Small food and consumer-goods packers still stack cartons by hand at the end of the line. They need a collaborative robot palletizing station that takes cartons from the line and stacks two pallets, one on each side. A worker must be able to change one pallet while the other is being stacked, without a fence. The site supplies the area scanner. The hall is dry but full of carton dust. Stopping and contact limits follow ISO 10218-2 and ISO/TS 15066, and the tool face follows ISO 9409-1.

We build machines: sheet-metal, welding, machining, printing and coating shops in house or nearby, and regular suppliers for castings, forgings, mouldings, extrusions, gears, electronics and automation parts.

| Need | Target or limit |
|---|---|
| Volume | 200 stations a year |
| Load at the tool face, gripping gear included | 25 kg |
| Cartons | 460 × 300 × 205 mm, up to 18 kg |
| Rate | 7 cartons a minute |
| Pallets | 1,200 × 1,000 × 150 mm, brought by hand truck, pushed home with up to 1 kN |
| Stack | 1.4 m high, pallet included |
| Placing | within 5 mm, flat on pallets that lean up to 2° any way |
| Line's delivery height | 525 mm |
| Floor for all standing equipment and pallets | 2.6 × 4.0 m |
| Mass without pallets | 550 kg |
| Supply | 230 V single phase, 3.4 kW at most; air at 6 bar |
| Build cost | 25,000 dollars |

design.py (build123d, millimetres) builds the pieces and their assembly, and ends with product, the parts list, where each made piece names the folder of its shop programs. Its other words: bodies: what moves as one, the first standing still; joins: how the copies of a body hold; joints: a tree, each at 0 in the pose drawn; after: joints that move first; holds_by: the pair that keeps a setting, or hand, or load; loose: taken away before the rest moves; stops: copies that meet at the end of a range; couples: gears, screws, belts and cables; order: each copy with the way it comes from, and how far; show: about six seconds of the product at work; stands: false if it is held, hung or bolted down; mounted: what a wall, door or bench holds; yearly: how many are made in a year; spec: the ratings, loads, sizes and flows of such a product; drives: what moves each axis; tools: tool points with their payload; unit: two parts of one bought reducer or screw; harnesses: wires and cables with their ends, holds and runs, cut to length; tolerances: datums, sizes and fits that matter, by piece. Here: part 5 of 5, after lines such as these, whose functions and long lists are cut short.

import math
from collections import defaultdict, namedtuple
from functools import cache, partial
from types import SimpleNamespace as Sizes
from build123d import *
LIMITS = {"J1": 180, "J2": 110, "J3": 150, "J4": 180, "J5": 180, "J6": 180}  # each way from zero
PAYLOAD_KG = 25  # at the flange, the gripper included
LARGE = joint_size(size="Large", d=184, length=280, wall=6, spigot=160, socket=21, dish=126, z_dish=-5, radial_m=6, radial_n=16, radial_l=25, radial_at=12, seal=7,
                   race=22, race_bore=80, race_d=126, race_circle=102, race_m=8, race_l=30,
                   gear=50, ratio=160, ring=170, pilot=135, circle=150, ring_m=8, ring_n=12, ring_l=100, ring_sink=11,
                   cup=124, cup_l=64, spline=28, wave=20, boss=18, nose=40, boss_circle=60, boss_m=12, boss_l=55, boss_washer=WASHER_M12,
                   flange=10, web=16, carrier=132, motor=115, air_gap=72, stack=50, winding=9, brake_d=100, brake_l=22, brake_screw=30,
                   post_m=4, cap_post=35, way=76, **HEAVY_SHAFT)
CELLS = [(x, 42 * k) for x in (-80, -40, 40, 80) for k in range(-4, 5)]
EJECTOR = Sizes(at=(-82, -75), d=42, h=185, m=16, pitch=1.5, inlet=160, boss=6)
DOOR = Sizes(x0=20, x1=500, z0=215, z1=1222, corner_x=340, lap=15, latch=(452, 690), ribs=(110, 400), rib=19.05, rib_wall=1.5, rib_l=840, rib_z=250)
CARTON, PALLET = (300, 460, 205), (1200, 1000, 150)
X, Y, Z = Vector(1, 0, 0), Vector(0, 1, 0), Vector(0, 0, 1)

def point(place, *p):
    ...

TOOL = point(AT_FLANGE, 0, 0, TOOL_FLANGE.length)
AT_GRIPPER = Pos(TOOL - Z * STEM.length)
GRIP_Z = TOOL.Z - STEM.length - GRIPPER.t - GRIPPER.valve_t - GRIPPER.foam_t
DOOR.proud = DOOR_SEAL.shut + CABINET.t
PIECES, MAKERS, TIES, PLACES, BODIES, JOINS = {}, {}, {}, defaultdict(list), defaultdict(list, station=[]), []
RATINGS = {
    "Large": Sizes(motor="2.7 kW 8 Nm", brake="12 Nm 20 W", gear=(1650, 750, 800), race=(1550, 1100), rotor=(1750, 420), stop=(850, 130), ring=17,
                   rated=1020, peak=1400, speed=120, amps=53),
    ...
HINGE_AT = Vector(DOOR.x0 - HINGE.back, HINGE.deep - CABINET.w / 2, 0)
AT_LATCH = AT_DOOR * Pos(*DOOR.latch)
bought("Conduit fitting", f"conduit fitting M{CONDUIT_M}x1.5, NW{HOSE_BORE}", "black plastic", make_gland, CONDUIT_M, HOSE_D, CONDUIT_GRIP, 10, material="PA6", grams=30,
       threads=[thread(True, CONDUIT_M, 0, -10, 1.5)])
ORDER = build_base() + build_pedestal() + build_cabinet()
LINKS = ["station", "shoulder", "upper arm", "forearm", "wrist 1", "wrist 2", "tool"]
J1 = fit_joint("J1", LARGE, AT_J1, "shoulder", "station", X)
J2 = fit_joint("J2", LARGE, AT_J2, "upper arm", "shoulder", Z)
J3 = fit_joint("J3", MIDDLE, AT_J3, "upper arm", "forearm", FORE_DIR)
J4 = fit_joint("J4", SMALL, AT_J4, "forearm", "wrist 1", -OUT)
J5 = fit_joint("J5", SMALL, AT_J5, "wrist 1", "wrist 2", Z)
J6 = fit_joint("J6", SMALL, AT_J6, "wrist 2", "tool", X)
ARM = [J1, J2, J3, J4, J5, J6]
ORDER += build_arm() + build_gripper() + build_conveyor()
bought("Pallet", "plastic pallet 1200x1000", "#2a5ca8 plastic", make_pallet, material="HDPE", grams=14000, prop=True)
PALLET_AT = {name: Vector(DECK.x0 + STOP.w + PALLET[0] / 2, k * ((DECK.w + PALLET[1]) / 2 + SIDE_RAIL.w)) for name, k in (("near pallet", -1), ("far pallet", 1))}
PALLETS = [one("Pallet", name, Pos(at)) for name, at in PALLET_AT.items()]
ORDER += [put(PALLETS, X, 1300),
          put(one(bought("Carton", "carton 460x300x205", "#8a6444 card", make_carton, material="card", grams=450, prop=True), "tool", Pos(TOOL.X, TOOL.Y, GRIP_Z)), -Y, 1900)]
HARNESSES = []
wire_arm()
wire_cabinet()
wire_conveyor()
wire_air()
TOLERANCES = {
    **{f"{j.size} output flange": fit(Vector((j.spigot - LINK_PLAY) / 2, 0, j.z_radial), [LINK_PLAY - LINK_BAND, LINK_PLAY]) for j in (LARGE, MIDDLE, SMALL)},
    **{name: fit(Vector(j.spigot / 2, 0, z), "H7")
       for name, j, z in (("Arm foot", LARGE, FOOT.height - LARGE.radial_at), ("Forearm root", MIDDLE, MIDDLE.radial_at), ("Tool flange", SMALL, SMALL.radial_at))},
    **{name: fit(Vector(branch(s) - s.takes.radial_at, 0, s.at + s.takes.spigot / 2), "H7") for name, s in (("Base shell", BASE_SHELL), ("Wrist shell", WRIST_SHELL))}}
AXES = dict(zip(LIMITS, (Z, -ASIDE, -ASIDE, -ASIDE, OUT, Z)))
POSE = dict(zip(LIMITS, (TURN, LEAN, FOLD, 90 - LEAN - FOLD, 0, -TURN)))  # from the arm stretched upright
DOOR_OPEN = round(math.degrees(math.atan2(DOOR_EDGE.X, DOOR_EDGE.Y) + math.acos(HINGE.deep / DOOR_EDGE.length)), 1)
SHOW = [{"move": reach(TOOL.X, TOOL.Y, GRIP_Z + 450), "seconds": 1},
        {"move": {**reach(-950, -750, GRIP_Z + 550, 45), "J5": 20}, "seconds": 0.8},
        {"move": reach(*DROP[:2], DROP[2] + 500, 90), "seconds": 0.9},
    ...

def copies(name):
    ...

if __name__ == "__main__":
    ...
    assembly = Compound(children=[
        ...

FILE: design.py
        *copies("Small wave generator"),  # Small wave generator
        *copies("Small gear case"),  # Small gear case
        *copies("Small output bearing outer ring"),  # Small output bearing outer ring
        *copies("Small output bearing inner ring"),  # Small output bearing inner ring
        *copies("Cap screw M5x55"),  # Cap screw M5x55
        *copies("Small output seal"),  # Small output seal
        *copies("Tube seal 15"),  # Tube seal 15
        *copies("Small O-ring"),  # Small O-ring
        *copies("Cap screw M4x20"),  # Cap screw M4x20
        *copies("Small spline O-ring"),  # Small spline O-ring
        *copies("Small output flange"),  # Small output flange
        *copies("Small output tube"),  # Small output tube
        *copies("Cap screw M5x20"),  # Cap screw M5x20
        *copies("Cap screw M6x30"),  # Cap screw M6x30
        *copies("Small brake"),  # Small brake
        *copies("Small brake disc"),  # Small brake disc
        *copies("Motor encoder ring 21"),  # Motor encoder ring 21
        *copies("Output encoder ring 15"),  # Output encoder ring 15
        *copies("Small encoder reader"),  # Small encoder reader
        *copies("Cap screw M3x20"),  # Cap screw M3x20
        *copies("Bearing 6702 inner ring"),  # Bearing 6702 inner ring
        *copies("Bearing 6702 outer ring"),  # Bearing 6702 outer ring
        *copies("Small board standoff"),  # Small board standoff
        *copies("Small cap standoff"),  # Small cap standoff
        *copies("Small cable bracket"),  # Small cable bracket
        *copies("Wrist drive board"),  # Wrist drive board
        *copies("Small cap gasket"),  # Small cap gasket
        *copies("Small cap"),  # Small cap
        *copies("Base shell"),  # Base shell
        *copies("Shoulder shell"),  # Shoulder shell
        *copies("Elbow shell"),  # Elbow shell
        *copies("Wrist neck shell"),  # Wrist neck shell
        *copies("Wrist shell"),  # Wrist shell
        *copies("Mounting plate"),  # Mounting plate
        *copies("Roof gasket"),  # Roof gasket
        *copies("Arm gland"),  # Arm gland
        *copies("Arm foot"),  # Arm foot
        *copies("Forearm root"),  # Forearm root
        *copies("Tool flange"),  # Tool flange
        *copies("Tool dowel"),  # Tool dowel
        *copies("Tool socket"),  # Tool socket
        *copies("Cap screw M12x30"),  # Cap screw M12x30
        *copies("Cap screw M10x35"),  # Cap screw M10x35
        *copies("Sunk screw M6x25"),  # Sunk screw M6x25
        *copies("Upper arm tube"),  # Upper arm tube
        *copies("Upper arm band"),  # Upper arm band
        *copies("Upper arm hose holder"),  # Upper arm hose holder
        *copies("Sunk screw M5x14"),  # Sunk screw M5x14
        *copies("Button screw M4x12"),  # Button screw M4x12
        *copies("Self-locking nut M4"),  # Self-locking nut M4
        *copies("Forearm tube"),  # Forearm tube
        *copies("Forearm band"),  # Forearm band
        *copies("Forearm hose holder"),  # Forearm hose holder
        *copies("Sunk screw M5x16"),  # Sunk screw M5x16
        *copies("Gripper plate"),  # Gripper plate
        *copies("Valve plate"),  # Valve plate
        *copies("Suction foam"),  # Suction foam
        *copies("Stem hub"),  # Stem hub
        *copies("Stem tube"),  # Stem tube
        *copies("Stem foot"),  # Stem foot
        *copies("Hose strut"),  # Hose strut
        *copies("Ejector"),  # Ejector
        *copies("Vacuum fitting"),  # Vacuum fitting
        *copies("Vacuum switch"),  # Vacuum switch
        *copies("Button screw M4x10"),  # Button screw M4x10
        *copies("Cap screw M8x20"),  # Cap screw M8x20
        *copies("Conveyor rail"),  # Conveyor rail
        *copies("Conveyor leg"),  # Conveyor leg
        *copies("Leg sole"),  # Leg sole
        *copies("Cap screw M8x55"),  # Cap screw M8x55
        *copies("Guide bracket"),  # Guide bracket
        *copies("Guide"),  # Guide
        *copies("Guide lead-in"),  # Guide lead-in
        *copies("Guide backing"),  # Guide backing
        *copies("Sunk screw M6x40"),  # Sunk screw M6x40
        *copies("Sunk screw M6x30"),  # Sunk screw M6x30
        *copies("Guide rod"),  # Guide rod
        *copies("Star knob"),  # Star knob
        *copies("Self-locking nut M6"),  # Self-locking nut M6
        *copies("Tie bar"),  # Tie bar
        *copies("Roller"),  # Roller
        *copies("Motor roller"),  # Motor roller
        *copies("Round belt"),  # Round belt
        *copies("End stop"),  # End stop
        *copies("Photocell"),  # Photocell
        *copies("Pallet"),  # Pallet
        *copies("Carton"),  # Carton
    ])

product = {
    "name": "Cobot palletizing station",
    "yearly": 200,
    "pieces": PIECES,
    "bodies": dict(BODIES),
    "joins": JOINS,
    "tolerances": TOLERANCES,
    "joints": [
        *({"name": c.axis, "type": "hinge", "on": on, "moves": moves, "at": c.place.position, "axis": AXES[c.axis],
           "range": [-LIMITS[c.axis] - POSE[c.axis], LIMITS[c.axis] - POSE[c.axis]]} for c, on, moves in zip(ARM, LINKS, LINKS[1:])),
        *({"name": f"{c.axis} rotor", "type": "hinge", "on": next(body for body, own in BODIES.items() if c.stator in own), "moves": f"{c.axis} rotor",
           "at": point(c.place, 0, 0, c.j.z_stack), "axis": AXES[c.axis]} for c in ARM),
        {"name": "door", "type": "hinge", "on": "station", "moves": "door", "at": HINGE_AT + Z * DOOR.latch[1], "axis": -Z, "range": [0, DOOR_OPEN],
         "after": {"latch": 90}, "holds_by": "hand"},
        {"name": "latch", "type": "hinge", "on": "door", "moves": "latch", "at": AT_LATCH.position, "axis": Y, "range": [0, 90], "holds_by": ["Latch body-1", "Latch handle-1"]},
        *({"name": name, "type": "slide", "on": "station", "moves": name, "at": at, "axis": X, "range": [0, PALLET[0]], "loose": True} for name, at in PALLET_AT.items())],
    "stops": [{"joint": "door", "at": 0, "between": ["Door gasket-1", "Door wall-1"]}, {"joint": "door", "at": DOOR_OPEN, "between": ["Door-1", "Door wall-1"]}],
    "couples": [{"follows": f"{c.axis} rotor", "drive": c.axis, "ratio": c.j.ratio if c.j is LARGE else -c.j.ratio, "between": [c.wave, c.cup], "unit": True} for c in ARM],
    "drives": [{"joint": c.axis, "by": [c.stator, c.rotor], "rated": RATINGS[c.j.size].rated, "peak": RATINGS[c.j.size].peak, "speed": RATINGS[c.j.size].speed, "brake": True}
               for c in ARM],
    "tools": [{"on": "Tool flange-1", "at": TOOL, "payload_kg": PAYLOAD_KG}],
    "harnesses": HARNESSES,
    "order": ORDER,
    "show": SHOW,
    "stands": False,  # the station is anchored to the floor through its brackets, the conveyor through its soles; the anchors are the site's
    "mounted": [copy for copy in BODIES["station"] if copy.startswith(("Levelling foot", "Leg sole"))],
    "spec": {"grams": 425000, "volts": 230, "watts": 3400,
             "loads": [{"on": "Gripper plate-1", "newtons": 10 * PAYLOAD_KG, "way": -Z, "at": AT_GRIPPER.position}],
             # The suction path is 0.7 bar below the atmosphere at most, not above it
             "flows": [{"of": "air", "bar": 0.7, "in": Vector(TOOL.X + CELLS[4][0], TOOL.Y, GRIP_Z + 10), "out": point(AT_GRIPPER, *EJECTOR.at, 10)}]},
}
